**Kick-off: 10-inch FPV quadcopter for carrying kit**

Mountain rescue and survey teams need to get ropes, radios and instruments across ground that takes an hour to walk. They want a quadcopter in the 10-inch propeller class, flown by live video, that lifts a real load and lives in a vehicle. We plan 30,000 a year.

**Flight**
- Payload 4.5 kg, take-off mass 6.5 kg at most.
- Hover fully loaded for at least 7 minutes; cruise loaded at 60 km/h.
- Video and control must hold at 5 km in line of sight.
- The pilot must be able to look from straight up to straight down, and get from one to the other within half a second.

**Size and interfaces**
- With propellers and antenna off, it must fit a case 400 x 400 x 125 mm inside, with nothing else to fold or take apart.
- Loads come with their own webbing, up to 30 mm wide, and hang under the aircraft.
- The teams' chargers are for 22.2 V packs, with an XT90 plug and a seven-way JST XH balance plug. The battery must come off in the field without tools.

**Loads and environment**
- A swinging load can snatch at 3 g.
- The battery must stay on in a 10 g sideways landing.
- The camera must survive a 20 N knock from the side.
- Air temperature is -20 to +40 C.

**Our shop**
We are a plastics moulder with a machine shop and a board line. We have no composite lay-up, and we don't run carbon-filled compounds.

Please come back with a layout, the sums behind it, and a plain list of what it does not do well.

**Design reasoning**

**What 6.5 kg asks of each rotor**

Each rotor carries 6.5 x 9.81 / 4 = 16 N in hover. Through a 254 mm disc that takes 180 W ideally. With a propeller about two thirds efficient it is 270 W at the shaft, or 0.26 N m at 9,900 rpm. Motor and controller losses bring the four to about 1,340 W.

The other load cases are:
- 66 N on each side of the frame when the payload snatches (4.5 x 9.81 x 3 / 2)
- 89 N sideways on a 0.905 kg battery at 10 g
- 20 N on the lens

**A battery that fits the mass**

Six cells in series give the chargers' 22.2 V. Hover draws 65 A at half charge. One string of high-rate 21700 cells gives 45 A steady, which is too little. Three strings add 420 g, and the aircraft passes 6.5 kg. Two strings give 10 Ah and 90 A steady.

**Motors and propellers**

A 3115 outrunner at 900 rpm/V gives 0.0106 N m per ampere: 0.4 N m rated at 38 A, and 0.63 N m at the controller's 60 A a channel. Hover needs 0.26. Thrust follows torque, so the peak is about 38 N, and that load sizes the arms. No reducer is needed.

The propeller has three blades and 127 mm pitch. At 9,900 rpm the pitch alone advances 21 m/s, against 17 m/s for cruise. It is moulded in PA6-GF30, in two hands.

The motor base and bell are 7075, turned and milled. Two 685 bearings sit 18.5 mm apart between centres. Thrust pulls the lower one up against a shoulder, and 38 N is under a sixth of its static rating of about 280 N. A brass washer and screw under the shaft hold the rotor in.

**How far out the motors stand**

The cover lies level with the propellers and the battery just above them, so the tips must pass beside them. With motors at 154.5 mm in x and y, a tip clears the cover's corner by 7 mm; at 150 mm it would be about 1 mm. Neighbouring tips stay 55 mm apart. Over the bells the aircraft is 346 mm square, so fixed arms fit the case and folding joints are not needed.

**One moulding for deck, arms and struts**

Separate bolted arms could be replaced singly. Each joint would have to carry 38 N x 143 mm = 5.4 N m through screws in nylon, which creeps under a clamped face. At this volume one tool can make deck, arms and struts together, so I take that and accept that a broken arm costs a body.

The body is PA6-GF30, 14 mm deep, with a 3 mm skin on top and 3.2 mm walls and 2.2 mm ribs below, all open to the core. The arm is 25 mm wide near its root and narrows to 12.5 mm. As a plain channel its root has about 280 mm³ of section modulus, so 5.4 N m gives 19 MPa; draft and rounding bring my estimate to 25 MPa. A slim strut runs from each motor to the nose or tail and triangulates the arm in plan. The sprue sits in the middle of the deck, 236 mm from the farthest edge.

Stiffness is the price. I estimate 6.5 mm of lift at a motor at peak thrust, and a first arm mode near 30 Hz. The hover speed of 165 Hz lies well above it, but every start passes through it. A carbon laminate would be far stiffer, and we can't make it.

**Payload below, battery above**

The load hangs underneath, so the battery goes on top. Webbing passes through a 38 x 11.5 mm slot on each side, round a 7 mm bar. At 66 N over 38 mm the bar sees about 2 MPa.

A battery strap would hold well but needs threading. Two 50 x 32 mm pads of mushroom-head tape hold 0.2 MPa, or 5.3 N m against tipping. The landing asks 89 N x 27 mm = 2.4 N m. To remove the pack, the user levers its top edge with about 100 N.

**Cooling and wiring between the decks**

The speed controller makes about 14 W in loaded hover. Four putty pads join it to a 1.52 mm aluminium plate on the vented deck. The pads cost 5.4 mm / (6 W/mK x 792 mm²) = 1.1 K/W, or 16 K. I estimate another 18 K from plate and board to the rotors' wash. The plate is stamped, and also carries the board stack.

The flight controller rides above on silicone grommets. The 10 AWG battery leads rise and turn to the tail with a 19 mm radius and reach 29 mm above the standoffs' feet. A 30 mm standoff would leave 1 mm, so they are 35 mm. Motor leads lie on the arms under cable ties. Camera and servo leads run back under the cover, with slack for the tilt.

**A view between the propellers**

A camera with its tilt axis between the front standoffs would see only about 25 degrees to each side before a propeller disc cuts in. With the tilt axis 144 mm ahead of centre, this becomes 40 degrees. A sub-micro servo turns the cradle directly at 600 degrees/s. Its 20-tooth spline sets the cradle only to within 9 degrees, so a travel of 180 degrees could fall 9 short at one end; it takes 180 + 2 x 9 = 198. The servo has 210, and the flight controller stops it at straight up and straight down. Camera and cradle weigh about 15 g; even at 25 mm off the axis that is 0.004 N m, against 0.05 rated.

The ASA bracket hangs on one front standoff, with a screw 9.5 mm behind it. A 20 N knock, 62 mm ahead of the standoff, puts 131 N on that screw.

**Radios at the tail**

Video leaves by a 3 W, 5.8 GHz transmitter; control comes in at 900 MHz. The video antenna leans back 35 degrees, since upright it would meet the battery plug. A TPU holder carries it, the control dipole and the battery leads.

**Order of assembly and service**

1. Fit screws and nuts to the heat plate, lay it on the deck, and screw on the standoffs.
2. Build the motors aside and screw them on from below.
3. Fit pads and speed controller, solder the leads and tie them. Add flight controller, radios and antenna holder.
4. Join the camera unit to the cover, plug in its leads and lower the two together.
5. Add battery and propellers, and plug in last.

A propeller comes off with one nut. For a motor, battery and cover come off first; then it needs four screws, three soldered joints and a new cable tie.

**Check against the brief**

- **Payload and take-off mass:** missed, since 4.5 + 2.0 = 6.5 kg leaves nothing for the hook that the aircraft needs, nor for a heavier pack; as much has to be saved elsewhere. Weigh the first units.
- **Loaded hover, 7 minutes:** 8.5 usable Ah / 65 A = 7.8 minutes; to be tested. A changed pack must keep at least 65 x 7 / 60 = 7.6 usable Ah.
- **Cruise at 60 km/h and links at 5 km:** to be tested.
- **Camera:** met by calculation. The servo's 210 degrees cover the 198 needed, and straight up to straight down takes 180 / 600 = 0.3 s at its rated speed.
- **Case:** met, 346 x 346 x 109 mm in 400 x 400 x 125 mm. A changed pack may grow taller by 125 - 109 = 16 mm at most.
- **Webbing, chargers, battery change:** met, with 38 mm slots for 30 mm webbing, the XT90 and seven-way XH plugs, and no tools, though the pack takes a firm push of 100 N.
- **3 g snatch:** met by calculation. A swing may put all 132 N on one side bar: 132 N x 38 mm / 4 = 1.3 N m, or about 15 MPa at the worst angle. The arms see 25 MPa at peak thrust. Moist PA6-GF30 breaks near 100 MPa.
- **10 g landing:** the pads hold twice the load; a drop test must confirm the rest.
- **20 N knock:** to be tested. The bracket's screw boss sees about 25 MPa, but the servo's output bush must also take 20 N x 18 mm = 0.36 N m.
- **-20 to +40 C:** missed at the hot end by my estimate; the cold end is to be tested. A full hover warms the cells by an estimated 40 K, so they would reach 80 C. The pack needs air flowing between its cells, or cells of lower resistance, worked out to keep them within their maker's limit and the sleeve safe to grip; that may add size and mass. Cold cells may also sag.

Weak spots, accepted unless I name a change:
- The arms are soft. Whether the flight controller's gains and filters can cope with a 30 Hz arm mode is open, and has to be worked out before release; if they can't, the arms must be made deeper.
- There are no legs, so a slung load touches the ground before the aircraft does. It could tip on the load with its blades turning, so the webbing needs a hook that holds in a 3 g snatch, that the pilot opens once the load is down, and that then leaves the underside clear for landing.
- At the pack's 120 A limit the rotors lift only 1.4 times the loaded weight, which leaves little for gusts. Cells, plugs and leads must give a larger burst, to reach the usual twice the weight, and the pack must still fit the teams' XT90 chargers; the current has to be worked out. The design below has neither this change nor the hook and the cooler pack, and it can't be released until all three are in it, within 2.0 kg.
- Propellers show at the sides of a wide picture.
- The motors have no fuse, since a blown one would drop the aircraft.

design.py (build123d, millimetres) builds the pieces and their assembly, and ends with product, the parts list, where each made piece names the folder of its shop programs. Its other words: bodies: what moves as one, the first standing still; joins: how the copies of a body hold; joints: a tree, each at 0 in the pose drawn; cables: drawn only; order: each copy with the way it comes from, and how far; show: about six seconds of the product at work; yearly: how many are made in a year; spec: the ratings, loads, sizes and flows of such a product; drives: what moves each axis; tools: tool points with their payload; balances: it walks, flies, swims or balances. Part 1 of 2:

FILE: design.py
"""10-inch FPV quadcopter with braced arms, four 3115 outrunners and a tilting camera. The nose points to -y."""

from functools import cache
from math import atan2, cos, degrees, hypot, pi, radians, sin, sqrt, tan

from build123d import *


MOTOR_XY = 154.5  # a square X, 437 over the diagonal
M3_CLEAR, M3_WIDE = 3.2, 3.4  # ISO 273, fine and medium
BUTTON_D, BUTTON_H = 5.7, 1.65  # ISO 7380 M3
FLANGE_D, FLANGE_T, FLANGE_ROOM = 6.9, 0.7, 7.6  # ISO 7380-2 M3, which spreads its load on the nylon
CAP_HEAD_D, CAP_HEAD_H, HEAD_PILOT = 5.5, 3, 5.8  # ISO 4762 M3; the stack screws' heads locate the heat plate on the deck
BODY_H, FOOT_LIFT, SKIRT_H, SKIRT_DRAFT = 14, 1, 3, 8  # the skirt lies below the mould's parting
WALL, SKIN, RIB, CELL_R, ROOT_R = 3.2, 3, 2.2, 1.2, 0.8  # the ribbed underside
DRAFT, CORE_DRAFT, SHOULDER_R = 1.5, 1, 2.5
PLATE_T, COVER_T, COVER_RIM, COVER_RIM_W, COVER_EDGE = 1.52, 2.5, 2.5, 2.2, 1.2
STANDOFF_AF, STANDOFF_L, STANDOFF_THREAD = 5.5, 35, 10  # a spanner holds the hexagon
POST_BORE, POST_SOCKET, POST_SEAT_D, POST_BOSS_D = 6.4, 6.8, 10.4, 12  # round a standoff's corners, which are 6.35 across
Z_PART = FOOT_LIFT + SKIRT_H
Z_DECK = FOOT_LIFT + BODY_H
Z_CEILING = Z_DECK - SKIN
Z_POST = Z_DECK + PLATE_T
Z_COVER = Z_POST + STANDOFF_L
BODY_HALF_W, BODY_HALF_L, BODY_END_HALF_W, BODY_TAPER_Y = 35, 106, 30.5, 76
END_POST, MID_POST = (25, 100), (30, 42)
STACK_PITCH = 30.5  # the 30.5 x 30.5 M3 board pattern
ARM_ROOT, ARM_TIP = (75, 25), (195, 12.5)  # distance from the centre, width
ZIGZAG = (78, 97, 115, 131, 146, 160, 173, 185)  # where an arm's diagonal ribs meet its walls, from the centre
KEEL_X, BULKHEAD_Y, CROTCH = 9, (66, 81), (39, 60)  # the deck's ribs
VENTS, VENT_D, GATE_PAD_D = [(0, 31), (0, -31), (21, 0), (-21, 0)], 13, 6  # air to the heat plate
PAD_D, PAD_BORE = 35, 7
STRUT_W, STRUT_H, STRUT_EDGE, STRUT_ANGLE, STRUT_OFFSET = 4.4, 8, 1.5, 27, 13.5  # its centre line passes this far outside the motor's axis
SIDE_BAR_X, SIDE_BAR_W, SIDE_SLOT_HALF_L, SIDE_GROOVE = 53.5, 7, 19, 2.2  # a payload's strap goes round the two side bars
WINDOW_HALF_W, WINDOW_Y, BAR_W, TRUSS_Y, TRUSS_W = 26, 55, 7, 22, 6
TIE_SLOT, TIE_SLOT_SIZE = (27, 69), (10, 6)
PLATE_OUTLINE = [(31, 24, 10), (35, 34, 10), (35, 47, 5)]  # a quarter: x, y, corner radius

# Motor, 3115 at 900 rpm/V
MOTOR_PCD = 19  # four M3 on the 19 mm motor circle
FOOT_D, FOOT_H, LEG_W, LEG_ROOT_R = 30, 5, 7, 5
COLLAR_D, TUBE_D, TUBE_TOP, TUBE_BORE = 15.6, 13.97, 26.5, 9.5
BEARING_BORE, BEARING_D, BEARING_W, RACE_D = 5, 11, 5, 6.9  # 685
HOUSING_D, JOURNAL_D = BEARING_D - 0.008, BEARING_BORE - 0.005  # K7 and g5: the outer rings sit tight, and the rotor pulls out by hand
BEARING_Z = (3, TUBE_TOP - BEARING_W)
END_FLOAT = 0.1  # the keeper seats on the shaft, and never preloads the bearings
SHAFT_FOOT = BEARING_Z[0] - END_FLOAT
STATOR_D, STATOR_H, STATOR_BORE, STATOR_Z, SLOTS = 31, 15, 14, 10, 12
YOKE_D, TOOTH_W, SHOE_T, SLOT_MOUTH = 17.5, 2.4, 1, 1.6
COIL_R, COIL_W, COIL_OVERHANG = (9.2, 14), (4.6, 6.8), (1.6, 2.5)
LINK_D, LINK_Z, LINK_H = (22, 25), STATOR_Z - 3, 1.5
BOOT_R, BOOT_W, BOOT_H = 24, 10, 3.4
POLES, AIR_GAP, MAGNET_ARC = 14, 0.35, 21
COMB_W, COMB_H = 1.2, 2.5  # the bell's teeth between the magnets, with 0.1 of play a side
COMB_ANGLE = (MAGNET_ARC + 360 / POLES) / 2
BELL_D, RING_BORE, RING_Z, RING_H, RING_EDGE = 37.2, 34.6, 8.5, 18, 0.2
SPIGOT_D, BELL_BORE, BELL_CEILING, BELL_RIM, SEAT_D, SEAT_Z = 34.56, 32.8, 28.3, 30.3, 15, 33
SPOKES, SPOKE_W, SPOKE_SWEEP, VENT_R, VENT_CORNER = 6, 2, 40, (8.5, 16.2), 1.3
SERRATIONS, SERRATION_DEPTH = 12, 0.25  # they bite into the propeller's hub
SHAFT_TOP, SHAFT_THREAD, SHAFT_COLLAR_D, SHAFT_SEAT_D = 51.5, 12, 6.8, 5.02
SHAFT_BORE, SHAFT_BORE_L, SHAFT_TAP_L = 2.5, 16, 8
TIP_BORE, TIP_BORE_L = 2, 12
KEEPER_D, KEEPER_T = 6.8, 0.8
EDGE = 0.3  # lead-in chamfers

# Propeller, 10 x 5 inch, three blades
PROP_PITCH, BLADES, HUB_D, HUB_H, HUB_BORE, HUB_DRAFT = 127, 3, 14, 8, 5.1, 2
BLADE_RISE, BLADE_STEEPEST, BLADE_LAND = 3.3, 0.42, 0.6
BLADE = [(4, 9.5, 4.4), (9, 8, 4.2), (16, 7.2, 3.9), (25, 8.5, 3.5), (36, 11.5, 3.1), (50, 16, 2.8), (65, 19.5, 2.5),
         (80, 21.5, 2.2), (95, 20.5, 1.9), (108, 17, 1.6), (117, 13, 1.4), (123, 8.5, 1.2), (127, 3, 1)]  # radius, width in plan, thickness
AEROFOIL = [(0, 0), (0.06, 0.5), (0.18, 0.88), (0.35, 1), (0.55, 0.87), (0.78, 0.5), (1, 0)]  # share of the chord from the leading edge, share of the thickness
ROTORS = {"front left": (1, -1, -1, 32.5), "rear left": (1, 1, 1, 32.5), "rear right": (-1, 1, -1, 43), "front right": (-1, -1, 1, 34)}  # side in x and y, spin (1: anticlockwise from above), angle of a blade

# Boards
BOARD_T, BOARD_HOLE, BOARD_CORNER = 1.6, 4, 3
ESC_W, ESC_L, ESC_TAB_W, ESC_TAB_Y, ESC_EAR_X, ESC_EAR_L = 52, 62, 15, 40, -38, 28
PHASE_X, PHASE_Y, SUPPLY_X, SUPPLY_Y, SUPPLY_HOLE = (22, 16, 10), 28.9, 3.7, 36, 4
FC_W = 40
GROMMET_D, GROMMET_FLANGE, NUT_H = 6, 3, 2.4
GROMMET_H = BOARD_T + 2 * GROMMET_FLANGE
Z_GROMMET = Z_POST + NUT_H
Z_ESC = Z_GROMMET + GROMMET_FLANGE
Z_FC = Z_ESC + GROMMET_H
CAP_D, CAP_L, CAP_PITCH, CAP_LEG_D, CAP_HOLE, CAPS = 12.5, 20, 5, 0.6, 0.9, [(-31.5, -7), (-31.5, 7)]
HEAT_PAD, HEAT_PAD_AT = (18, 11), (16, 25)  # under each bridge
SH_DEPTH, SH_H, SH_PLUG_OUT, SH_INSET = 4.25, 2.9, 2, 0.6  # JST SH, 1 mm pitch
PLUG_GRIP = 0.02  # by so much a plug's flanks press on its socket
SOCKETS = {"ESC harness": (9, 0, -ESC_L / 2, Z_ESC + BOARD_T, 1), "FC harness": (9, -4.5, -FC_W / 2, Z_FC + BOARD_T, 1),
           "camera": (3, 7, -FC_W / 2, Z_FC + BOARD_T, 1), "servo": (3, 7, -FC_W / 2, Z_FC, -1),
           "transmitter": (6, -6.5, FC_W / 2, Z_FC + BOARD_T, 1), "receiver": (4, 7, FC_W / 2, Z_FC + BOARD_T, 1)}  # ways, x, the board's edge, the board's face, 1 on top
VTX_W, VTX_H, VTX_Y, VTX_FIN_H, VTX_FINS, VTX_VENT = 36, 11, 73, 4, 7, (13, 20, 82)
RX_SIZE, RX_Y, RX_TAPE_T = (18, 10, 4), 97.5, 1

# Camera tilt; y and z of its pieces count from the tilt axis
TILT_Y, TILT_Z = -144, Z_DECK + 24
CAMERA_W, CAMERA_Y, CAMERA_SCREW_Y, CAMERA_SCREW_Z = 22, (-2.5, 9.5), 6, 4.5
BARREL_D, HOOD_D, HOOD_Y, GLASS_D = 12, 16, (-23.5, -14), 11
CRADLE_X, CRADLE_Y, CRADLE_H, CRADLE_R, PLAY = (-13.2, 15.4), (-7, 10.5), 26.4, 2.5, 0.2
FINE_DRAFT = 0.5
HORN_X, HORN_HUB_D, HORN_HUB_L, HORN_T, HORN_L, HORN_TIP_D = 14, 6.4, 3.3, 1.4, 7.5, 3.6
HORN_SCREW_X, SPLINE_D, SPLINE_ROOT_D, SPLINE_TEETH, SPLINE_X = 12.9, 3.9, 3.4, 20, (15.2, 21)
SERVO_X, SERVO_Y, SERVO_T, TURRET_D, TURRET_H = (19.5, 35), (-5, 15), 8.5, 8, 2
DISC_AT, DISC_D, DISC_T = (27.5, 2), 9, 0.4
LUG_X, LUG_L, LUG_HOLES, LUG_PILOT, LUG_PILOT_L = (21, 22.2), 4, (-7, 17), 1.35, 5.5
POCKET_X, POCKET_Y, POCKET_Z, POCKET_R, POCKET_EDGE, SERVO_LEAD_X = (16, 40), (-10.5, 20.5), (-6, 5), 6.5, 2, 32
NECK_X, LEAD_IN = (18, 32), 0.6
EAR_W, EAR_T, EAR_DRAFT = 8.4, 3, 3
BRACKET_WALL, GROOVE_W, CORNER_CORE_D, CORNER_CORE, LUG_ACCESS = 2, 1.6, 3.6, (31.8, 18.4), 3.2  # the thick walls are hollow from below
HANGER, HANGER_D, HANGER_PILOT = (END_POST[0], -90.5), 6.5, 2.4  # the cover's boss for the bracket's screw, in the frame's x and y

# Tail
MAST_Y, MAST_Z, MAST_LEAN = 108, Z_DECK + 26, 35  # the top of the holder's seat, and the lean from upright
SMA_D, SMA_HOLE, SMA_AF, SMA_L, SMA_NUT_H = 6.35, 6.6, 8, 11, 1.8  # SMA, 1/4-36
MAST_L, STEM_D, HEAD_D, HEAD_H = 151, 3.2, 14.5, 14
SLEEVE_D, SLEEVE_BORE, SEAT_T, SEAT_Y, APRON_T = 9.6, 6.3, 3, (87, 97, 114.5), 2  # the holder between the rear standoffs: its seat's front, its wings' front, its rear
LEAD_CLIP_AT, LEAD_CLIP_W, LEAD_CLIP_MOUTH = 21, 20, 4.2
DIPOLE_MOUTH, HOOK_T, CHEEK_T, COAX_SLOT, COAX_DRAFT = 4.4, 1.8, 1.5, 3.5, 4
DIPOLE_Z, DIPOLE_L, DIPOLE_D, DIPOLE_HUB_D, DIPOLE_HUB_L = Z_DECK, 152, 1.6, 5, 14
DIPOLE_Y = SEAT_Y[2] + DIPOLE_HUB_D / 2

# Battery, 6S2P of 21700 cells in three staggered columns
PACK_W, PACK_H, PACK_Y, PACK_CORNER, SLEEVE_T = 62, 51, (-66, 78), 4, 0.5
NOSE_L, NOSE_W, NOSE_H, NOSE_DROP = 16, 34, 28, 4
SLEEVE_RIM = 4  # the sleeve wraps so far round the front
CELL_D, CELL_L, CELL_X, CELL_STAGGER, STRIP_T, STRIP_W = 21.2, 70, 19.9, 7.4, 0.2, 10
HOOK_PAD, HOOK_PAD_CORNER, HOOK_PAD_Y = (50, 32, 3.5), 3, 38.5
Z_PACK = Z_COVER + COVER_T + HOOK_PAD[2]
XT90_W, XT90_T, XT90_PITCH, XT90_L, XT90_REACH, XT90_KEY = 21, 10, 11, 18, 10, (3.4, 5)  # XT90
XT90_CAP_L, XT90_CAP_TAPER = 6, 12  # the cap over the soldered leads
PLUG_Y, PLUG_Z, PLUG_TURN = 108, Z_DECK + 76, 20  # where the two plugs meet
XH_WAYS, XH_PITCH, XH_L, XH_T, XH_AT = 7, 2.5, 7.5, 4, (-PACK_W / 2, 42, Z_PACK + 31)  # JST XH balance plug

# Leads
PHASE_LEAD_D, POWER_LEAD_D, SIGNAL_LEAD_D = 3, 5.5, 0.9  # 16, 10 and 28 AWG, silicone covered
TIE_AT, TIE_W, TIE_T = 84, 2.5, 0.8
PACK_LEAD_ANGLE = 50  # the loop of the pack's leads, which reach a charger

UP = (Align.CENTER, Align.CENTER, Align.MIN)
DOWN = (Align.CENTER, Align.CENTER, Align.MAX)
CORNERS = [(1, -1), (1, 1), (-1, 1), (-1, -1)]


def fourfold(*points):
    return [(sx * x, sy * y) for x, y in points for sx, sy in CORNERS]


def polar(r, angle):
    return r * cos(radians(angle)), r * sin(radians(angle))


def rounded(corners):
    """A face through (x, y, corner radius) points."""
    face = Face(Wire.make_polygon([c[:2] for c in corners]))
    for x, y, r in corners:
        if r:
            face = face.fillet_2d(r, [face.vertices().sort_by_distance((x, y, 0))[0]])
    return face if face.normal_at().Z > 0 else -face


def block(x, y, z):
    """A box between pairs of coordinates."""
    return Solid.make_box(x[1] - x[0], y[1] - y[0], z[1] - z[0], Plane((x[0], y[0], z[0])))


def rod(d, start, way, length):
    return Solid.make_cylinder(d / 2, length, Plane(start, z_dir=way))


def turned(profile):
    """A solid of revolution about z through (diameter, z) points."""
    return Solid.revolve(Face(Wire.make_polygon([(d / 2, 0, z) for d, z in profile])), 360, Axis.Z)


def post_bore(foot, top, d, draft=0):
    """The bore of a sleeve that is pushed down over a standoff."""
    wide = d + 2 * (top - foot - LEAD_IN) * tan(radians(draft))
    return turned([(0, foot), (wide + 2 * LEAD_IN, foot), (wide, foot + LEAD_IN), (d, top), (0, top)])


def drafted(face, z, height, draft, edge=0):
    """A prism from the height z that narrows by the draft on its way up, or down if height is negative. With edge: its far end is rounded so."""
    face = face if face.normal_at().Z * height > 0 else -face
    prism = Solid.extrude_taper(Pos(0, 0, z) * face, (0, 0, height), draft)
    return prism.fillet(edge, prism.faces().sort_by(Axis.Z)[-1 if height > 0 else 0].edges()) if edge else prism


def peg(d, at, z, height, draft=CORE_DRAFT):
    """A round boss or core pin, d across at the height z."""
    return Solid.make_cone(d / 2, d / 2 - abs(height) * tan(radians(draft)), abs(height), Plane((*at, z), z_dir=(0, 0, height)))


def grown(face, by):
    """A face whose outline is moved out, or in if by is negative."""
    return Face(face.outer_wire().offset_2d(by))


def band(start, end, width):
    """The plan of a rib or strut."""
    start, end = Vector(start), Vector(end)
    side = (end - start).normalized().cross(Vector(0, 0, width / 2))
    return Face(Wire.make_polygon([start + side, end + side, end - side, start - side]))


def quartered(shape):
    """A shape and its mirror images in the other three quarters."""
    return [shape, shape.mirror(Plane.XZ), shape.mirror(Plane.YZ), shape.rotate(Axis.Z, 180)]


def all_round(quarter):
    """The corners of a whole outline, from those between +x and +y."""
    half = quarter + [(-x, y, r) for x, y, r in quarter[::-1]]
    return half + [(-x, -y, r) for x, y, r in half]


def on_arm(along, across):
    """A point along the diagonal of the rear left arm, and across it toward the tail."""
    return (along - across) / sqrt(2), (along + across) / sqrt(2)


def arm_width(along):
    return ARM_ROOT[1] + (ARM_TIP[1] - ARM_ROOT[1]) * (along - ARM_ROOT[0]) / (ARM_TIP[0] - ARM_ROOT[0])


def arm_edge(x, side):
    """The point at x on the arm's inner (1) or outer (-1) edge."""
    (x0, y0), (x1, y1) = (on_arm(s, side * w / 2) for s, w in (ARM_ROOT, ARM_TIP))
    return x, y0 + (y1 - y0) * (x - x0) / (x1 - x0)


def on_strut(x):
    """The point at x on the strut's centre line."""
    return x, MOTOR_XY + (x - MOTOR_XY) * tan(radians(STRUT_ANGLE)) + STRUT_OFFSET / cos(radians(STRUT_ANGLE))


DECK_END = [(BODY_HALF_W, BODY_TAPER_Y, 60), (BODY_END_HALF_W, BODY_HALF_L, 6)]
DIAGONAL = MOTOR_XY * sqrt(2)
PADS = fourfold((MOTOR_XY, MOTOR_XY))
POSTS = fourfold(END_POST, MID_POST)
STACK = fourfold((STACK_PITCH / 2, STACK_PITCH / 2))
VTX_SCREWS = [(x, VTX_Y + y) for x, y in STACK]
MOTOR_HOLES = [polar(MOTOR_PCD / 2, 45 + 90 * k) for k in range(4)]


# Frame

def body_plan():
    """Deck, side bars, arms and motor pads, at the parting."""
    with BuildSketch() as plan:
        add(rounded(all_round([(*arm_edge(SIDE_BAR_X, -1), 12), (*arm_edge(MOTOR_XY, -1), 0), (*arm_edge(MOTOR_XY, -1)[::-1], 0), (*arm_edge(BODY_HALF_W, 1), 6), *DECK_END])))
        with Locations(*PADS):
            Circle(PAD_D / 2)
        fillet([plan.vertices().sort_by_distance((*p, 0))[0] for p in fourfold(arm_edge(MOTOR_XY, -1), arm_edge(MOTOR_XY, -1)[::-1])], 8)
    return plan.sketch.face()


@cache
def body_cells():
    """The hollows between the ribs of the underside"""
    wall_x, slot_y = BODY_HALF_W - WALL / 2, SIDE_SLOT_HALF_L + WALL / 2
    zigzag = [on_arm(along, (-1) ** k * (arm_width(along) - WALL) / 2) for k, along in enumerate(ZIGZAG)]
    pad_ribs = [(on_arm(DIAGONAL - PAD_D / 2, 0), on_arm(DIAGONAL + PAD_D / 2, 0)), (on_arm(DIAGONAL, -PAD_D / 2), on_arm(DIAGONAL, PAD_D / 2))]
    ribs = [((KEEL_X, 0), (KEEL_X, BODY_HALF_L)), ((0, MID_POST[1]), MID_POST), (MID_POST, arm_edge(SIDE_BAR_X, -1)),
            ((0, BULKHEAD_Y[0]), (KEEL_X, BULKHEAD_Y[0])), ((KEEL_X, BULKHEAD_Y[1]), (wall_x, BULKHEAD_Y[1])), (arm_edge(SIDE_BAR_X, -1), zigzag[0]), *zip(zigzag, zigzag[1:]), *pad_ribs]
    walls = [((wall_x, 0), (wall_x, MID_POST[1])), ((0, slot_y), (SIDE_BAR_X, slot_y)), (MID_POST, CROTCH)]
    with BuildSketch() as hollow:
        add(grown(body_plan(), -WALL))
        with Locations(*PADS):
            Circle(PAD_D / 2, mode=Mode.SUBTRACT)
            Circle(PAD_D / 2 - WALL + 0.5)
            Circle(PAD_BORE / 2 + 1.6, mode=Mode.SUBTRACT)
        for lines, width in ((ribs, RIB), (walls, WALL)):
            add([face for line in lines for face in quartered(band(*line, width))], mode=Mode.SUBTRACT)
        with Locations(*POSTS):
            Circle(POST_BOSS_D / 2, mode=Mode.SUBTRACT)
        with Locations((SIDE_BAR_X, 0), (-SIDE_BAR_X, 0)):
            Rectangle(2 * (SIDE_BAR_X - BODY_HALF_W), 2 * slot_y, mode=Mode.SUBTRACT)
    with BuildSketch() as grooves:
        with Locations((SIDE_BAR_X - SIDE_BAR_W / 2, 0), (SIDE_BAR_W / 2 - SIDE_BAR_X, 0)):
            SlotOverall(2 * SIDE_SLOT_HALF_L, SIDE_GROOVE, rotation=90)
    depth = Z_CEILING - FOOT_LIFT
    cells = [drafted(grown(grown(cell, -CELL_R), CELL_R), FOOT_LIFT, depth, CORE_DRAFT, ROOT_R) for cell in hollow.faces()]
    cells += [drafted(groove, FOOT_LIFT, depth, CORE_DRAFT, ROOT_R / 2) for groove in grooves.faces()]
    return cells + [peg(d, place, 0, Z_CEILING) for places, d in ((POSTS, FLANGE_ROOM), (PADS, PAD_BORE + 0.5)) for place in places]


def make_body():
    """Deck, side bars, four arms and four struts are one moulding, open and ribbed underneath. It stands on the bosses of its standoffs."""
    slot = rounded([(x, y, 2.5) for x, y in ((BODY_HALF_W, -SIDE_SLOT_HALF_L), (SIDE_BAR_X - SIDE_BAR_W, -SIDE_SLOT_HALF_L), (SIDE_BAR_X - SIDE_BAR_W, SIDE_SLOT_HALF_L), (BODY_HALF_W, SIDE_SLOT_HALF_L))])
    strut = band(on_strut(END_POST[0] - 3), on_strut(MOTOR_XY - STRUT_OFFSET), STRUT_W)
    with BuildPart() as body:
        for height, draft in ((Z_DECK - Z_PART, DRAFT), (-SKIRT_H, SKIRT_DRAFT)):
            add(drafted(body_plan(), Z_PART, height, draft))
            opening = drafted(grown(slot, abs(height) * tan(radians(draft))), Z_PART + height, -height, draft)
            add([opening, opening.mirror(Plane.YZ)], mode=Mode.SUBTRACT)
        fillet(body.faces().sort_by(Axis.Z)[-1].edges(), SHOULDER_R)
        add(quartered(drafted(strut, Z_PART, STRUT_H, DRAFT, STRUT_EDGE)))
        add([peg(POST_SEAT_D, post, Z_CEILING, Z_POST - Z_CEILING) for post in fourfold(END_POST)])
        add([peg(POST_SEAT_D, post, FOOT_LIFT, -FOOT_LIFT, SKIRT_DRAFT) for post in POSTS])
        add(peg(GATE_PAD_D, (0, 0), Z_DECK, PLATE_T, SKIRT_DRAFT))
        add(body_cells(), mode=Mode.SUBTRACT)
        with BuildSketch(Plane.XY.offset(Z_CEILING)):
            for places, d in ((VENTS, VENT_D), (PADS, PAD_BORE), (STACK, HEAD_PILOT), (VTX_SCREWS + POSTS, M3_WIDE)):
                with Locations(*places):
                    Circle(d / 2)
            with Locations(*PADS):
                with PolarLocations(MOTOR_PCD / 2, 4):
                    Circle(M3_WIDE / 2)
            with Locations(*[(side * TIE_SLOT[0], TIE_SLOT[1]) for side in (1, -1)]):
                SlotOverall(*TIE_SLOT_SIZE, rotation=90)
            with Locations((0, VTX_VENT[2])):
                RectangleRounded(*VTX_VENT[:2], 4)  # air for the transmitter
        extrude(amount=Z_POST - Z_CEILING, mode=Mode.SUBTRACT)
    return body.part


def make_heat_plate():
    """Lies on the deck under the four middle standoffs, carries the board stack, and gives the speed controller's heat to the rotors' wash"""
    with BuildPart() as plate:
        with BuildSketch():
            add(rounded(all_round(PLATE_OUTLINE)))
        extrude(amount=PLATE_T)
        for places, d in ((fourfold(MID_POST), M3_WIDE), (STACK, M3_CLEAR), ([(0, 0)], GATE_PAD_D + 1)):
            with Locations(*places):
                Hole(d / 2)
    return plate.part


def cover_hollow():
    """Inside the rim, between the bosses and their two cross ribs"""
    with BuildSketch() as hollow:
        add(grown(rounded(all_round(DECK_END)), -COVER_RIM_W))
        with Locations(*POSTS):
            Circle(POST_SEAT_D / 2, mode=Mode.SUBTRACT)
        with Locations((HANGER[0], (HANGER[1] - END_POST[1]) / 2)):
            SlotCenterToCenter(HANGER[1] + END_POST[1], HANGER_D + LEAD_IN, rotation=90, mode=Mode.SUBTRACT)
        with GridLocations(0, 2 * MID_POST[1], 1, 2):
            Rectangle(2 * MID_POST[0], RIB, mode=Mode.SUBTRACT)
    bays = [drafted(grown(grown(bay, -CELL_R), CELL_R), -COVER_RIM, COVER_RIM, CORE_DRAFT, ROOT_R) for bay in hollow.faces()]
    return [*bays, *(peg(POST_SOCKET + LEAD_IN, post, -COVER_RIM, COVER_RIM, degrees(atan2(LEAD_IN / 2, COVER_RIM))) for post in POSTS)]


def hanger_pilot():
    foot = TILT_Z + POCKET_Z[1] - Z_COVER
    return rod(HANGER_PILOT, (*HANGER, foot), (0, 0, 1), -foot)


def make_cover():
    """A skin with a rim; sockets in its underside take the standoffs, and a boss the servo bracket. z = 0 is the skin's underside."""
    end_y, end_half_w, web = BODY_HALF_L - BAR_W, END_POST[0] - 7, TRUSS_W / sqrt(2)
    with BuildPart() as cover:
        add(drafted(rounded(all_round(DECK_END)), -COVER_RIM, COVER_RIM + COVER_T, DRAFT, COVER_EDGE))
        add(peg(HANGER_D, HANGER, -COVER_RIM, TILT_Z + POCKET_Z[1] - Z_COVER + COVER_RIM))
        add([*cover_hollow(), hanger_pilot()], mode=Mode.SUBTRACT)
        with BuildSketch():
            for side in (1, -1):
                half = [(WINDOW_HALF_W, WINDOW_Y, 5), (WINDOW_HALF_W - 1, BODY_TAPER_Y + 3, 20), (end_half_w - 1, end_y, 5)]
                add(rounded([(x, side * y, r) for x, y, r in half] + [(-x, side * y, r) for x, y, r in half[::-1]]))
                # a cross brace under the battery
                add(rounded([(0, side * web, 3), (WINDOW_HALF_W, side * TRUSS_Y, 3), (-WINDOW_HALF_W, side * TRUSS_Y, 3)]))
                add(rounded([(side * web, 0, 3), (side * WINDOW_HALF_W, TRUSS_Y - 2 * web, 3), (side * WINDOW_HALF_W, 2 * web - TRUSS_Y, 3)]))
        extrude(amount=COVER_T, both=True, mode=Mode.SUBTRACT)
        with Locations(*POSTS):
            Hole(M3_WIDE / 2)
    return cover.part


def make_standoff():
    with BuildPart() as standoff:
        add(hexagon(STANDOFF_AF, 0, STANDOFF_L))
        for end in standoff.faces().filter_by(Axis.Z):
            with Locations(Plane(end)):
                Hole(3 / 2, STANDOFF_THREAD)
    return standoff.part


def make_hook_pad():
    """Self-adhesive tape whose mushroom heads snap into each other, both layers, between cover and battery"""
    with BuildPart() as pad:
        with BuildSketch():
            RectangleRounded(*HOOK_PAD[:2], HOOK_PAD_CORNER)
        extrude(amount=HOOK_PAD[2])
    return pad.part


# Motor

def make_motor_base():
    """Four legs under a bearing tube. The leads leave between two legs, along +x."""
    with BuildPart() as base:
        add(turned([(0, 0), (FOOT_D - 2 * EDGE, 0), (FOOT_D, EDGE), (FOOT_D, FOOT_H - 1), (FOOT_D - 2, FOOT_H), (COLLAR_D, FOOT_H), (COLLAR_D, STATOR_Z),
                    (TUBE_D, STATOR_Z), (TUBE_D, TUBE_TOP - EDGE), (TUBE_D - 2 * EDGE, TUBE_TOP), (0, TUBE_TOP)]))
        lower, upper = BEARING_Z[0] + BEARING_W, BEARING_Z[1]
        add(turned([(0, 0), (HOUSING_D + 2 * EDGE, 0), (HOUSING_D, EDGE), (HOUSING_D, lower), (TUBE_BORE, lower), (TUBE_BORE, upper), (HOUSING_D, upper),
                    (HOUSING_D, TUBE_TOP - EDGE), (HOUSING_D + 2 * EDGE, TUBE_TOP), (0, TUBE_TOP)]), mode=Mode.SUBTRACT)
        with BuildSketch():
            with PolarLocations(0, 4):
                add(leg_gap())
        extrude(amount=FOOT_H, mode=Mode.SUBTRACT)
        with Locations(*MOTOR_HOLES):
            Hole(3 / 2)
    return base.part


def leg_gap():
    root, far = LEG_W / sqrt(2) + 1.5, FOOT_D / 2 + 3
    return rounded([(root, 0, LEG_ROOT_R), (far, root - far, 0), (far, far - root, 0)])


def make_stator():
    """Twelve-slot stack of 0.2 mm silicon steel, epoxy coated."""
    with BuildPart() as stator:
        with BuildSketch(Plane.XY.offset(STATOR_Z)):
            Circle(STATOR_D / 2)
            Circle(STATOR_D / 2 - SHOE_T, mode=Mode.SUBTRACT)
            with PolarLocations(STATOR_D / 2, SLOTS, 180 / SLOTS):
                Rectangle(4 * SHOE_T, SLOT_MOUTH, mode=Mode.SUBTRACT)
            with PolarLocations(0, SLOTS):
                Rectangle((STATOR_D - SHOE_T) / 2, TOOTH_W, align=(Align.MIN, Align.CENTER))
            Circle(YOKE_D / 2)
            Circle(STATOR_BORE / 2, mode=Mode.SUBTRACT)
        extrude(amount=STATOR_H)
    return stator.part


def make_winding():
    """A coil on each tooth, and the ring of phase links under them."""
    middle = STATOR_Z + STATOR_H / 2
    with BuildPart() as coil:
        for r, w, over in zip(COIL_R, COIL_W, COIL_OVERHANG):
            with BuildSketch(Plane.YZ.offset(r)):
                with Locations((0, middle)):
                    RectangleRounded(w, STATOR_H + 2 * over, 0.4 * w)
        loft()
        add(block((0, STATOR_D), (-TOOTH_W / 2, TOOTH_W / 2), (STATOR_Z, STATOR_Z + STATOR_H)), mode=Mode.SUBTRACT)
    with BuildPart() as winding:
        add(turned([(LINK_D[0], LINK_Z), (LINK_D[1], LINK_Z), (LINK_D[1], LINK_Z + LINK_H), (LINK_D[0], LINK_Z + LINK_H)]))
        with PolarLocations(0, SLOTS):
            add(coil.part)
    return winding.part


def make_lead_boot():
    """Shrink sleeve over the three phase leads, from the winding down onto the arm."""
    with BuildPart() as boot:
        with BuildSketch(Plane.XZ):
            add(rounded([(10.5, LINK_Z, 0), (10.5, 3, 2), (16, 0, 4), (BOOT_R, 0, 0), (BOOT_R, BOOT_H, 0), (17, BOOT_H, 2), (13.5, 5.4, 1), (13.5, LINK_Z, 0)]))
        extrude(amount=BOOT_W / 2, both=True)
        with BuildSketch():
            Polygon((10, -2.5), (16, -BOOT_W / 2), (BOOT_R, -BOOT_W / 2), (BOOT_R, BOOT_W / 2), (16, BOOT_W / 2), (10, 2.5), align=None)
        extrude(amount=LINK_Z, mode=Mode.INTERSECT)
    return boot.part


def make_magnet():
    with BuildPart() as magnet:
        with BuildSketch(Plane.XZ):
            with Locations((STATOR_D / 2 + AIR_GAP, STATOR_Z)):
                Rectangle((RING_BORE - STATOR_D) / 2 - AIR_GAP - 0.02, STATOR_H, align=Align.MIN)
        revolve(axis=Axis.Z, revolution_arc=MAGNET_ARC)
    return magnet.part


def make_flux_ring():
    with BuildPart() as ring:
        with Locations((0, 0, RING_Z)):
            Cylinder(BELL_D / 2, RING_H, align=UP)
        Hole(RING_BORE / 2)
        chamfer(ring.edges().filter_by(GeomType.CIRCLE), RING_EDGE)
    return ring.part


def bell_vents():
    """The windows between six swept spokes."""
    inner, outer = VENT_R[0] - 1, VENT_R[1] + 1
    with BuildSketch() as spoke:
        SlotArc(Edge.make_three_point_arc(polar(inner, 0), polar((inner + outer) / 2 + 0.6, SPOKE_SWEEP * 0.4), polar(outer, SPOKE_SWEEP)), SPOKE_W)
    with BuildSketch() as vents:
        Circle(VENT_R[1])
        Circle(VENT_R[0], mode=Mode.SUBTRACT)
        with PolarLocations(0, SPOKES):
            add(spoke.sketch, mode=Mode.SUBTRACT)
        fillet([v for v in vents.vertices() if hypot(v.X - VENT_R[0], v.Y) > 0.01 and hypot(v.X - VENT_R[1], v.Y) > 0.01], VENT_CORNER)
    return vents.sketch


def make_bell():
    """Its spigot ends in a comb, which spaces the magnets and stops them at the stator's height."""
    shoulder, stop = RING_Z + RING_H, STATOR_Z + STATOR_H
    mouth = stop - COMB_H
    with BuildPart() as bell:
        add(turned([(BEARING_BORE + 2 * EDGE, BELL_CEILING), (BELL_BORE, BELL_CEILING), (BELL_BORE, mouth), (SPIGOT_D - 2 * EDGE, mouth), (SPIGOT_D, mouth + EDGE),
                    (SPIGOT_D, shoulder), (BELL_D, shoulder), (BELL_D, BELL_RIM - 1), (BELL_D - 2, BELL_RIM), (SEAT_D, SEAT_Z), (BEARING_BORE, SEAT_Z),
                    (BEARING_BORE, BELL_CEILING + EDGE)]))
        with BuildSketch(Plane.XY.offset(mouth)):
            Circle(BELL_D / 2)
            with PolarLocations(BELL_BORE / 2, POLES, COMB_ANGLE):
                Rectangle(BELL_D - BELL_BORE, COMB_W, mode=Mode.SUBTRACT)
        extrude(amount=COMB_H, mode=Mode.SUBTRACT)
        extrude(bell_vents(), amount=SEAT_Z, mode=Mode.SUBTRACT)
        for k in range(SERRATIONS // 2):
            with BuildSketch(Plane((0, 0, SEAT_Z - SERRATION_DEPTH), (*polar(1, 360 * k / SERRATIONS + 90), 0), (*polar(1, 360 * k / SERRATIONS), 0))):
                Polygon((0, 0), (0.5, 0.5), (-0.5, 0.5), align=None)
            extrude(amount=VENT_R[0], both=True, mode=Mode.SUBTRACT)
    return bell.part


def make_shaft():
    """M5 for the propeller, a press seat and a collar for the bell, a journal, and M3 for the keeper."""
    with BuildPart() as shaft:
        add(turned([(0, SHAFT_FOOT), (JOURNAL_D - 2 * EDGE, SHAFT_FOOT), (JOURNAL_D, SHAFT_FOOT + EDGE), (JOURNAL_D, TUBE_TOP), (SHAFT_COLLAR_D, TUBE_TOP), (SHAFT_COLLAR_D, BELL_CEILING),
                    (SHAFT_SEAT_D, BELL_CEILING), (SHAFT_SEAT_D, SEAT_Z - 0.5), (5, SEAT_Z - 0.2), (5, SHAFT_TOP - 0.5), (4, SHAFT_TOP), (0, SHAFT_TOP)]))
        with Locations((0, 0, SHAFT_TOP)):
            Hole(TIP_BORE / 2, TIP_BORE_L)
        with Locations(Plane((0, 0, SHAFT_FOOT), z_dir=(0, 0, -1))):
            Hole(3 / 2, SHAFT_TAP_L)
            Hole(SHAFT_BORE / 2, SHAFT_BORE_L)
    return shaft.part


def make_keeper():
    """Brass washer that holds the shaft under the lower bearing's inner ring."""
    with BuildPart() as keeper:
        Cylinder(KEEPER_D / 2, KEEPER_T, align=UP)
        Hole(M3_CLEAR / 2)
    return keeper.part


def make_inner_ring():
    with BuildPart() as ring:
        Cylinder(RACE_D / 2, BEARING_W, align=UP)
        Hole(BEARING_BORE / 2)
    return ring.part


def make_outer_ring():
    with BuildPart() as ring:
        Cylinder(BEARING_D / 2, BEARING_W, align=UP)
        chamfer(ring.edges().filter_by(GeomType.CIRCLE), EDGE)
        Hole(RACE_D / 2 + 0.15)
    return ring.part


# Propeller

def chord_line(r):
    """Height of the chord's middle at a radius, and its slope. The twist runs out into the hub."""
    slope = min(PROP_PITCH / (2 * pi * r), BLADE_STEEPEST, BLADE_STEEPEST * r / BLADE[3][0])
    return HUB_H / 2 + BLADE_RISE * r / BLADE[-1][0], slope


def blade_section(r, width, thickness, spin):
    height, slope = chord_line(r)
    belly = 0.15 + 0.35 * max(0, 1 - r / BLADE[5][0])  # a round root, then a nearly flat underside
    sides = [[(r, spin * width * (0.5 - u), height + slope * width * (0.5 - u) + way * (BLADE_LAND / 2 + share * t * (thickness - BLADE_LAND))) for u, t in AEROFOIL]
             for way, share in ((1, 1 - belly), (-1, belly))]
    back, face = (Edge.make_spline([Vector(p) for p in side], parameters=[u**0.75 for u, _ in AEROFOIL]) for side in sides)
    return Wire([back, Edge.make_line(sides[0][-1], sides[1][-1]), face, Edge.make_line(sides[1][0], sides[0][0])])


def make_propeller(spin=1):
    """Turns anticlockwise seen from above."""
    blade = Solid.make_loft([blade_section(*row, spin) for row in BLADE])
    end_d = HUB_D - HUB_H * tan(radians(HUB_DRAFT))
    with BuildPart() as propeller:
        add(turned([(0, 0), (end_d, 0), (HUB_D, HUB_H / 2), (end_d, HUB_H), (0, HUB_H)]).rotate(Axis.Z, 180 / BLADES))
        with PolarLocations(0, BLADES):
            add(blade)
        Hole(HUB_BORE / 2)
    return propeller.part


def make_reverse_propeller():
    """Turns clockwise seen from above."""
    with BuildPart() as propeller:
        add(make_propeller())
        mirror(about=Plane.XZ, mode=Mode.REPLACE)
    return propeller.part


# Boards

def make_speed_controller():
    with BuildPart() as board:
        with BuildSketch():
            half = [(ESC_W / 2, -ESC_L / 2, BOARD_CORNER / 2), (ESC_W / 2, ESC_L / 2, BOARD_CORNER / 2), (ESC_TAB_W / 2, ESC_L / 2, 1), (ESC_TAB_W / 2, ESC_TAB_Y, 1)]
            ear = [(-ESC_W / 2, ESC_EAR_L / 2, 1), (ESC_EAR_X, ESC_EAR_L / 2, BOARD_CORNER)]
            other = [(-x, y, r) for x, y, r in half[::-1]]
            add(rounded(half + other[:-1] + ear + [(x, -y, r) for x, y, r in ear[::-1]] + other[-1:]))
        extrude(amount=BOARD_T)
        with Locations(*STACK):
            Hole(BOARD_HOLE / 2)
        with Locations(*[(x, y + side * CAP_PITCH / 2) for x, y in CAPS for side in (1, -1)]):
            Hole(CAP_HOLE / 2)
        with Locations((SUPPLY_X, SUPPLY_Y), (-SUPPLY_X, SUPPLY_Y)):
            Hole(SUPPLY_HOLE / 2)
    return board.part


def make_flight_controller():
    with BuildPart() as board:
        with BuildSketch():
            RectangleRounded(FC_W, FC_W, BOARD_CORNER)
        extrude(amount=BOARD_T)
        with Locations(*STACK):
            Hole(BOARD_HOLE / 2)
    return board.part


def make_grommet():
    with BuildPart() as grommet:
        Cylinder(GROMMET_D / 2, GROMMET_H, align=UP)
        chamfer(grommet.edges().filter_by(GeomType.CIRCLE), 0.5)
        Hole(3.1 / 2)
        groove = (GROMMET_FLANGE, GROMMET_FLANGE + BOARD_T)
        add(turned([(BOARD_HOLE, groove[0]), (GROMMET_D, groove[0]), (GROMMET_D, groove[1]), (BOARD_HOLE, groove[1])]), mode=Mode.SUBTRACT)
    return grommet.part


def make_capacitor():
    """Stands on the speed controller's ear, seated and bedded in silicone, with its vent up."""
    with BuildPart() as capacitor:
        Cylinder(CAP_D / 2, CAP_L, align=UP)
        fillet(capacitor.edges().filter_by(GeomType.CIRCLE), 0.8)
        with GridLocations(0, CAP_PITCH, 1, 2):
            Cylinder(CAP_LEG_D / 2, BOARD_T + 1, align=DOWN)
    return capacitor.part


def make_heat_pad():
    """Insulating putty from the heat plate up to the board; it flows round the transistors."""
    with BuildPart() as pad:
        Box(*HEAT_PAD, Z_ESC - Z_POST, align=UP)
    return pad.part


def make_socket(ways):
    """JST SH side-entry header on z = 0, its mouth at y = 0 toward -y."""
    with BuildPart() as socket:
        add(block((-ways / 2 - 1, ways / 2 + 1), (0, SH_DEPTH), (0, SH_H)))
        add(plug_nose(ways), mode=Mode.SUBTRACT)
    return socket.part


def plug_nose(ways, grip=0):
    """With a key along each side, below the middle."""
    return block((-ways / 2 - grip, ways / 2 + grip), (0, 3), (0.5, 2.4)) + block((-ways / 2 - 0.5, ways / 2 + 0.5), (0, 3), (0.5, 1.2))


def make_plug(ways):
    with BuildPart() as plug:
        add(plug_nose(ways, PLUG_GRIP))
        add(block((-ways / 2 - 1, ways / 2 + 1), (-SH_PLUG_OUT, 0), (0.2, SH_H - 0.2)))
    return plug.part


def make_transmitter():
    with BuildPart() as transmitter:
        with BuildSketch():
            RectangleRounded(VTX_W, VTX_W, 2.75)
        extrude(amount=VTX_H - VTX_FIN_H)
        with Locations((0, 0, VTX_H - VTX_FIN_H)):
            with GridLocations(3.6, 0, VTX_FINS, 1):
                Box(1.2, VTX_W - 2, VTX_FIN_H, align=UP)
        with Locations(*STACK):
            Hole(3 / 2)
    return transmitter.part


def make_receiver():
    with BuildPart() as receiver:
        Box(*RX_SIZE, align=UP)
        fillet(receiver.edges().filter_by(Axis.X), 1)
    return receiver.part


def make_receiver_tape():
    with BuildPart() as tape:
        Box(RX_SIZE[0] - 2, RX_SIZE[1] - 2, RX_TAPE_T, align=UP)
    return tape.part


# Camera tilt

BRACKET_POST = (END_POST[0], -END_POST[1] - TILT_Y)
BRACKET_SCREW = (HANGER[0], HANGER[1] - TILT_Y)
BRACKET_ROOF = Z_COVER - COVER_RIM - TILT_Z
FROM_REAR = Location((0, CRADLE_Y[1], 0), (90, 0, 0))
CAMERA_SCREW_X = CRADLE_X[0] + (CRADLE_Y[1] - CAMERA_SCREW_Y) * tan(radians(FINE_DRAFT))


def bracket_plan():
    """Pocket, neck and ear. It runs past the pocket's inner side, which is cut flat."""
    (x, y), end = BRACKET_POST, BRACKET_SCREW[1] + EAR_W / 2
    inner, (front, rear) = POCKET_X[0] - 3 * POCKET_EDGE, POCKET_Y
    return rounded([(inner, front, 3), (POCKET_X[1], front, POCKET_R), (POCKET_X[1], rear - 2, POCKET_R), (NECK_X[1], rear + 2, 4), (x + EAR_W / 2, y, 12),
                    (x + EAR_W / 2, end, 3), (x - EAR_W / 2, end, 3), (x - EAR_W / 2, y, 12), (NECK_X[0], rear, 2), (inner, rear, 3)])


def bracket_hollows():
    """What is cored from below: the neck, the pocket's thick walls, the sleeve and the room under the ear"""
    foot, height = POCKET_Z[0], POCKET_Z[1] - POCKET_Z[0] - BRACKET_WALL
    front, right, start = (POCKET_Y[0] + SERVO_Y[0] - PLAY) / 2, (POCKET_X[1] + SERVO_X[1] + PLAY) / 2, LUG_X[1] + LUG_PILOT_L + 1.5
    x, y = BRACKET_POST
    root, sleeve, waist = POCKET_Y[1] + 0.5, y - POST_SEAT_D / 2, EAR_W / 2 - BRACKET_WALL
    neck = rounded([(NECK_X[0] + BRACKET_WALL, root, 1.2), (NECK_X[1] - BRACKET_WALL - 0.5, root, 1.2), (x + waist + 0.5, sleeve, 1.2), (x - waist - 0.5, sleeve, 1.2)])
    bend, depth = POCKET_R - 2.5, height - 1
    groove = [Pos(0, 0, z) * rounded([(start + lean, front - half, 0), (right + half, front - half, bend + half), (right + half, SERVO_Y[1] - 1 - lean, 0), (right - half, SERVO_Y[1] - 1 - lean, 0),
                                      (right - half, front + half, bend - half), (start + lean, front + half, 0)]).outer_wire()
              for z, lean in ((foot, 0), (foot + depth, depth * tan(radians(CORE_DRAFT)))) for half in [GROOVE_W / 2 - lean]]
    with BuildSketch() as under_pilots:
        with Locations(*[(LUG_X[1] + 1 + LUG_PILOT_L / 2, y) for y in (front, SERVO_Y[0] + SERVO_Y[1] - front)]):
            SlotOverall(LUG_PILOT_L - 1.5, GROOVE_W)
    return [drafted(neck, foot, height, CORE_DRAFT, 0.7), Solid.make_loft(groove, ruled=True), *(drafted(slot, foot, -foot - BRACKET_WALL, CORE_DRAFT) for slot in under_pilots.faces()),
            peg(CORNER_CORE_D, CORNER_CORE, foot, depth - 1), Pos(*BRACKET_POST) * post_bore(foot, BRACKET_ROOF, POST_BORE, FINE_DRAFT),
            drafted(band((x, y + POST_SEAT_D / 2 + PLAY), (x, y + 3 * EAR_W), 2 * EAR_W), foot, POCKET_Z[1] - EAR_T - foot, EAR_DRAFT),
            rod(M3_CLEAR, (*BRACKET_SCREW, foot), (0, 0, 1), POCKET_Z[1] - foot)]


def lug_pins():
    """The driver's way to each lug screw, and the screw's pilot"""
    return [rod(LUG_ACCESS, (LUG_X[0], y, 0), (-1, 0, 0), LUG_X[0] - POCKET_X[0] + 1) + rod(LUG_PILOT, (LUG_X[0], y, 0), (1, 0, 0), LUG_X[1] - LUG_X[0] + LUG_PILOT_L) for y in LUG_HOLES]


def make_servo_bracket():
    """A round-cornered pocket for the servo, close against the cradle, on a neck and a sleeve round the front left standoff. Behind the sleeve, a screw from below holds its ear to the cover and aims the camera."""
    foot, top, seat = POCKET_Z[0], POCKET_Z[1], -SERVO_T / 2
    case_x, case_y = (SERVO_X[0] - PLAY, SERVO_X[1] + PLAY), (SERVO_Y[0] - PLAY, SERVO_Y[1] + PLAY)
    lug_y, notch, lean = (case_y[0] - LUG_L, case_y[1] + LUG_L), TURRET_D / 2 + PLAY, top * tan(radians(FINE_DRAFT))
    with BuildPart() as bracket:
        add(drafted(bracket_plan(), foot, top - foot, CORE_DRAFT, POCKET_EDGE))
        split(bisect_by=Plane((POCKET_X[0], 0, foot), z_dir=(1, 0, -tan(radians(FINE_DRAFT)))))
        add(peg(POST_SEAT_D, BRACKET_POST, foot, BRACKET_ROOF - foot, FINE_DRAFT))
        add(bracket_hollows(), mode=Mode.SUBTRACT)
        for (x0, x1), (y0, y1) in ((case_x, case_y), ((case_x[0], LUG_X[1]), lug_y)):  # the rooms have their sizes at the tilt axis
            add(drafted(grown(rounded([(x0, y0, 0.5), (x1, y0, 0.5), (x1, y1, 0.5), (x0, y1, 0.5)]), lean), top, seat - top, FINE_DRAFT), mode=Mode.SUBTRACT)
        with BuildSketch(Plane.YZ.offset(POCKET_X[0])):
            add(rounded([(-notch, -notch, notch - 0.5), (notch, -notch, notch - 0.5), (notch + PLAY, top, 0), (-notch - PLAY, top, 0)]))
        extrude(amount=SERVO_X[0] - POCKET_X[0], mode=Mode.SUBTRACT)
        with BuildSketch(Plane.YZ.offset(SERVO_LEAD_X)):  # a ramp for the servo's lead
            Polygon((SERVO_Y[1], 1.5), (POCKET_Y[1], top + 0.5), (SERVO_Y[1], top + 0.5), align=None)
        extrude(amount=2 * SIGNAL_LEAD_D, both=True, mode=Mode.SUBTRACT)
        add(lug_pins(), mode=Mode.SUBTRACT)
    return bracket.part


def make_servo_case():
    with BuildPart() as case:
        add(block(SERVO_X, SERVO_Y, (-SERVO_T / 2, SERVO_T / 2)))
        fillet(case.edges().filter_by(Axis.X), 0.6)
        add(block(LUG_X, (SERVO_Y[0] - LUG_L, SERVO_Y[1] + LUG_L), (1 - SERVO_T / 2, SERVO_T / 2 - 1)))
        add(rod(TURRET_D, (SERVO_X[0], 0, 0), (-1, 0, 0), TURRET_H))
        add(rod(SPLINE_D + 0.1, (SPLINE_X[1], 0, 0), (-1, 0, 0), 6), mode=Mode.SUBTRACT)
        for y in LUG_HOLES:
            add(rod(1.8, (LUG_X[0], y, 0), (1, 0, 0), 2), mode=Mode.SUBTRACT)
    return case.part


def make_servo_disc():
    """The bright round disc on the servo's upper face."""
    with BuildPart() as disc:
        Cylinder(DISC_D / 2, DISC_T, align=UP)
        with Locations((0, 0, DISC_T)):
            Box(1.2, DISC_D, DISC_T / 2, align=DOWN, mode=Mode.SUBTRACT)
    return disc.part


def spline_outline(grip=0):
    with BuildSketch(Plane.YZ.offset(SPLINE_X[0])) as outline:
        Polygon(*[polar((SPLINE_ROOT_D if k % 2 else SPLINE_D) / 2 - grip, 180 * k / SPLINE_TEETH) for k in range(2 * SPLINE_TEETH)], align=None)
    return outline.sketch


def make_servo_output():
    with BuildPart() as output:
        add(rod(SPLINE_D, (SPLINE_X[1], 0, 0), (-1, 0, 0), SPLINE_X[1] - SERVO_X[0] + TURRET_H))
        extrude(spline_outline(), amount=SERVO_X[0] - SPLINE_X[0])
        add(rod(2, (SPLINE_X[0], 0, 0), (1, 0, 0), 5), mode=Mode.SUBTRACT)
    return output.part


def horn_outline(play=0):
    with BuildSketch() as outline:
        Circle(HORN_HUB_D / 2 + play)
        with Locations((HORN_L / 2, 0)):
            SlotCenterToCenter(HORN_L, HORN_TIP_D + 2 * play)
    return outline.sketch


def make_horn():
    with BuildPart() as horn:
        extrude(Plane.YZ.offset(HORN_X) * horn_outline(), amount=HORN_T)
        add(rod(HORN_HUB_D, (HORN_X, 0, 0), (1, 0, 0), HORN_HUB_L))
        extrude(spline_outline(PLUG_GRIP), amount=HORN_HUB_L, mode=Mode.SUBTRACT)
        add(rod(2.2, (HORN_X, 0, 0), (1, 0, 0), HORN_HUB_L), mode=Mode.SUBTRACT)
    return horn.part

def cradle_pins():
    """From the right: the driver's way to the horn screw, and the camera's screw holes. From the left: the horn's key and its screw hole."""
    right = [rod(d, (CRADLE_X[0] - 1, y, z), (1, 0, 0), 1 - CRADLE_X[0] - CAMERA_W / 2 + PLAY) for d, y, z in ((4.6, 0, 0), *((2.3, CAMERA_SCREW_Y, side * CAMERA_SCREW_Z) for side in (1, -1)))]
    key = Solid.extrude((Plane.YZ.offset(HORN_X) * horn_outline(PLAY / 2)).face(), (HORN_T + 1, 0, 0))
    return right, [key + rod(2.3, (HORN_X, 0, 0), (-1, 0, 0), HORN_X - HORN_SCREW_X + PLAY)]


def cradle_window():
    """The room for the camera, which widens to the rear. On the tilt axis, its sides lie against the camera and the horn screw's head."""
    half, side = CAMERA_W / 2 + PLAY, -CAMERA_W / 2
    mouth = grown(rounded([(side, -half, 1), (HORN_SCREW_X, -half, 1), (HORN_SCREW_X, half, 1), (side, half, 1)]), CRADLE_Y[1] * tan(radians(FINE_DRAFT)))
    return FROM_REAR * drafted(mouth, 0, CRADLE_Y[1] - CRADLE_Y[0], FINE_DRAFT)


def make_cradle():
    """A frame round the camera. The horn's arm keys flush into one side, and the driver reaches the horn screw through the other."""
    (x0, x1), half = CRADLE_X, CRADLE_H / 2
    with BuildPart() as cradle:
        add(FROM_REAR * drafted(rounded([(x0, -half, CRADLE_R), (x1, -half, CRADLE_R), (x1, half, CRADLE_R), (x0, half, CRADLE_R)]), 0, CRADLE_Y[1] - CRADLE_Y[0], FINE_DRAFT, 0.8))
        add(cradle_window(), mode=Mode.SUBTRACT)
        for pins in cradle_pins():
            add(pins, mode=Mode.SUBTRACT)
    return cradle.part


def make_camera():
    half = CAMERA_W / 2
    with BuildPart() as camera:
        add(block((-half, half), CAMERA_Y, (-half, half)))
        fillet(camera.edges().filter_by(Axis.Y), 2)
        chamfer(camera.faces().sort_by(Axis.Y)[0].edges(), 1)
        add(rod(HOOD_D, (0, CAMERA_Y[0], 0), (0, -1, 0), 2.5))  # the lock ring of the M12 lens
        add(rod(BARREL_D, (0, CAMERA_Y[0], 0), (0, -1, 0), CAMERA_Y[0] - HOOD_Y[1]))
        add(rod(HOOD_D, (0, HOOD_Y[0], 0), (0, 1, 0), HOOD_Y[1] - HOOD_Y[0]))
        chamfer(camera.faces().sort_by(Axis.Y)[0].edges(), 0.6)
        add(rod(GLASS_D, (0, HOOD_Y[0], 0), (0, 1, 0), 2), mode=Mode.SUBTRACT)
        for z in (CAMERA_SCREW_Z, -CAMERA_SCREW_Z):
            add(rod(2, (-half, CAMERA_SCREW_Y, z), (1, 0, 0), 4), mode=Mode.SUBTRACT)
    return camera.part


def make_lens():
    with BuildPart() as lens:
        add(rod(GLASS_D, (0, HOOD_Y[0], 0), (0, 1, 0), 2))
        with Locations((0, HOOD_Y[0] + 14, 0)):
            Sphere(14, mode=Mode.INTERSECT)
    return lens.part


# Tail

MAST = Location((0, MAST_Y, MAST_Z), (-MAST_LEAN, 0, 0))


def holder_pins():
    """Square to the seat: the antenna socket's hole, and a clip for each battery lead."""
    with BuildPart() as pins:
        with BuildSketch(Plane(MAST).offset(-SEAT_T)):
            Circle(SMA_HOLE / 2)
            with Locations((SUPPLY_X, -LEAD_CLIP_AT), (-SUPPLY_X, -LEAD_CLIP_AT)):
                Circle(POWER_LEAD_D / 2)
                Rectangle(LEAD_CLIP_MOUTH, 1.5 * POWER_LEAD_D, align=(Align.CENTER, Align.MAX))
        extrude(amount=SEAT_T + 1)
    return pins.solids()


def holder_hollows():
    """From below: the sleeves' bores, and the way of the dipole's lead."""
    under = DIPOLE_Z - DIPOLE_HUB_D / 2 - HOOK_T
    return [*(Pos(side * END_POST[0], END_POST[1]) * post_bore(Z_POST, Z_COVER - COVER_RIM, SLEEVE_BORE) for side in (1, -1)),
            drafted(band((0, SEAT_Y[2] - 2 * APRON_T), (0, DIPOLE_Y - 0.7), COAX_SLOT), under, DIPOLE_Z + COAX_SLOT - under, COAX_DRAFT)]


def make_antenna_holder():
    """Two sleeves that grip the rear standoffs between deck and cover, a leaning seat for the video antenna with clips for the battery leads, and an apron with a hook for the dipole."""
    post_x, post_y = END_POST
    front, wing, rear = SEAT_Y
    hub_r, half_l = DIPOLE_HUB_D / 2, DIPOLE_HUB_L / 2 + PLAY
    half_w, under = half_l + CHEEK_T, DIPOLE_Z - hub_r - HOOK_T
    with BuildPart() as holder:
        with BuildSketch():
            half = [(LEAD_CLIP_W / 2, front, 1.5), (LEAD_CLIP_W / 2, wing - 4, 2), (post_x, wing + 1, 0), (post_x, post_y + 3, 0), (half_w, rear - APRON_T, 0), (half_w, rear, 0)]
            add(rounded(half + [(-x, y, r) for x, y, r in half[::-1]]))
        extrude(amount=Z_PACK)
        split(bisect_by=Plane(MAST).offset(-SEAT_T))
        add(block((-half_w, half_w), (rear - APRON_T, rear), (under, MAST_Z)))
        split(bisect_by=Plane(MAST), keep=Keep.BOTTOM)
        with Locations((post_x, post_y, Z_POST), (-post_x, post_y, Z_POST)):
            Cylinder(SLEEVE_D / 2, STANDOFF_L - COVER_RIM, align=UP)
        with BuildSketch(Plane.YZ):
            add(rounded([(rear, under, 0), (DIPOLE_Y + hub_r + HOOK_T, under, 0), (DIPOLE_Y + hub_r + HOOK_T, DIPOLE_Z + hub_r + 1, 0.8), (rear, DIPOLE_Z + hub_r + 1, 0)]))
        extrude(amount=half_w, both=True)
        with BuildSketch(Plane.YZ):  # the hub snaps in from above
            with Locations((DIPOLE_Y, DIPOLE_Z)):
                Circle(hub_r)
                Polygon((-hub_r, 0), (DIPOLE_MOUTH - hub_r, 0), (DIPOLE_MOUTH - hub_r, hub_r - 0.5), (hub_r + 0.5, hub_r + 1), (-hub_r, hub_r + 1), align=None)
        extrude(amount=half_l, both=True, mode=Mode.SUBTRACT)
        with BuildSketch(Plane.YZ):  # a forked cheek stops each end of the hub
            with Locations((DIPOLE_Y, DIPOLE_Z + hub_r)):
                SlotCenterToCenter(DIPOLE_HUB_D, DIPOLE_D + 4 * PLAY, rotation=90)
        extrude(amount=half_w, both=True, mode=Mode.SUBTRACT)
        add([*holder_pins(), *holder_hollows()], mode=Mode.SUBTRACT)
    return holder.part


def hexagon(af, z, height):
    with BuildPart() as prism:
        with BuildSketch(Plane.XY.offset(z)):
            RegularPolygon(af / 2, 6, major_radius=False)
        extrude(amount=height)
    return prism.part


def make_antenna_socket():
    with BuildPart() as socket:
        add(hexagon(SMA_AF, -SEAT_T - 2, 2))
        add(rod(SMA_D, (0, 0, -SEAT_T), (0, 0, 1), SMA_L))
        add(rod(3.5, (0, 0, -SEAT_T - 2), (0, 0, -1), 3))
    return socket.part


def make_socket_nut():
    with BuildPart() as nut:
        add(hexagon(SMA_AF, 0, SMA_NUT_H))
        Hole(SMA_D / 2)
    return nut.part


def make_antenna_stem():
    mouth, floor = 3.5, SMA_L - SEAT_T
    with BuildPart() as stem:
        add(hexagon(SMA_AF, mouth, 8))
        add(turned([(0, mouth + 8), (6, mouth + 8), (6, mouth + 16), (STEM_D, mouth + 19), (STEM_D, MAST_L - HEAD_H), (0, MAST_L - HEAD_H)]))
        add(rod(SMA_D, (0, 0, mouth), (0, 0, 1), floor - mouth), mode=Mode.SUBTRACT)
    return stem.part


def make_antenna_head():
    with BuildPart() as head:
        with Locations((0, 0, MAST_L)):
            Cylinder(HEAD_D / 2, HEAD_H, align=DOWN)
        fillet(head.edges().filter_by(GeomType.CIRCLE), 2.5)
    return head.part


def make_dipole():
    with BuildPart() as dipole:
        Cylinder(DIPOLE_HUB_D / 2, DIPOLE_HUB_L, rotation=(0, 90, 0))
        Cylinder(DIPOLE_D / 2, DIPOLE_L, rotation=(0, 90, 0))
    return dipole.part


# Battery

CELL_ROWS = [PACK_Y[1] - SLEEVE_T - k * (CELL_L + STRIP_T) for k in (2, 1)]  # where each row of cells begins
PACK_FRONT = CELL_ROWS[0] - STRIP_T
COLUMNS = [(-CELL_X, SLEEVE_T + CELL_D / 2), (0, SLEEVE_T + CELL_D / 2 + CELL_STAGGER), (CELL_X, SLEEVE_T + CELL_D / 2)]  # x and z of the lower cell of each pair


def across_pack(y, z=PACK_H / 2):
    return Plane((0, y, z), (1, 0, 0), (0, 1, 0))
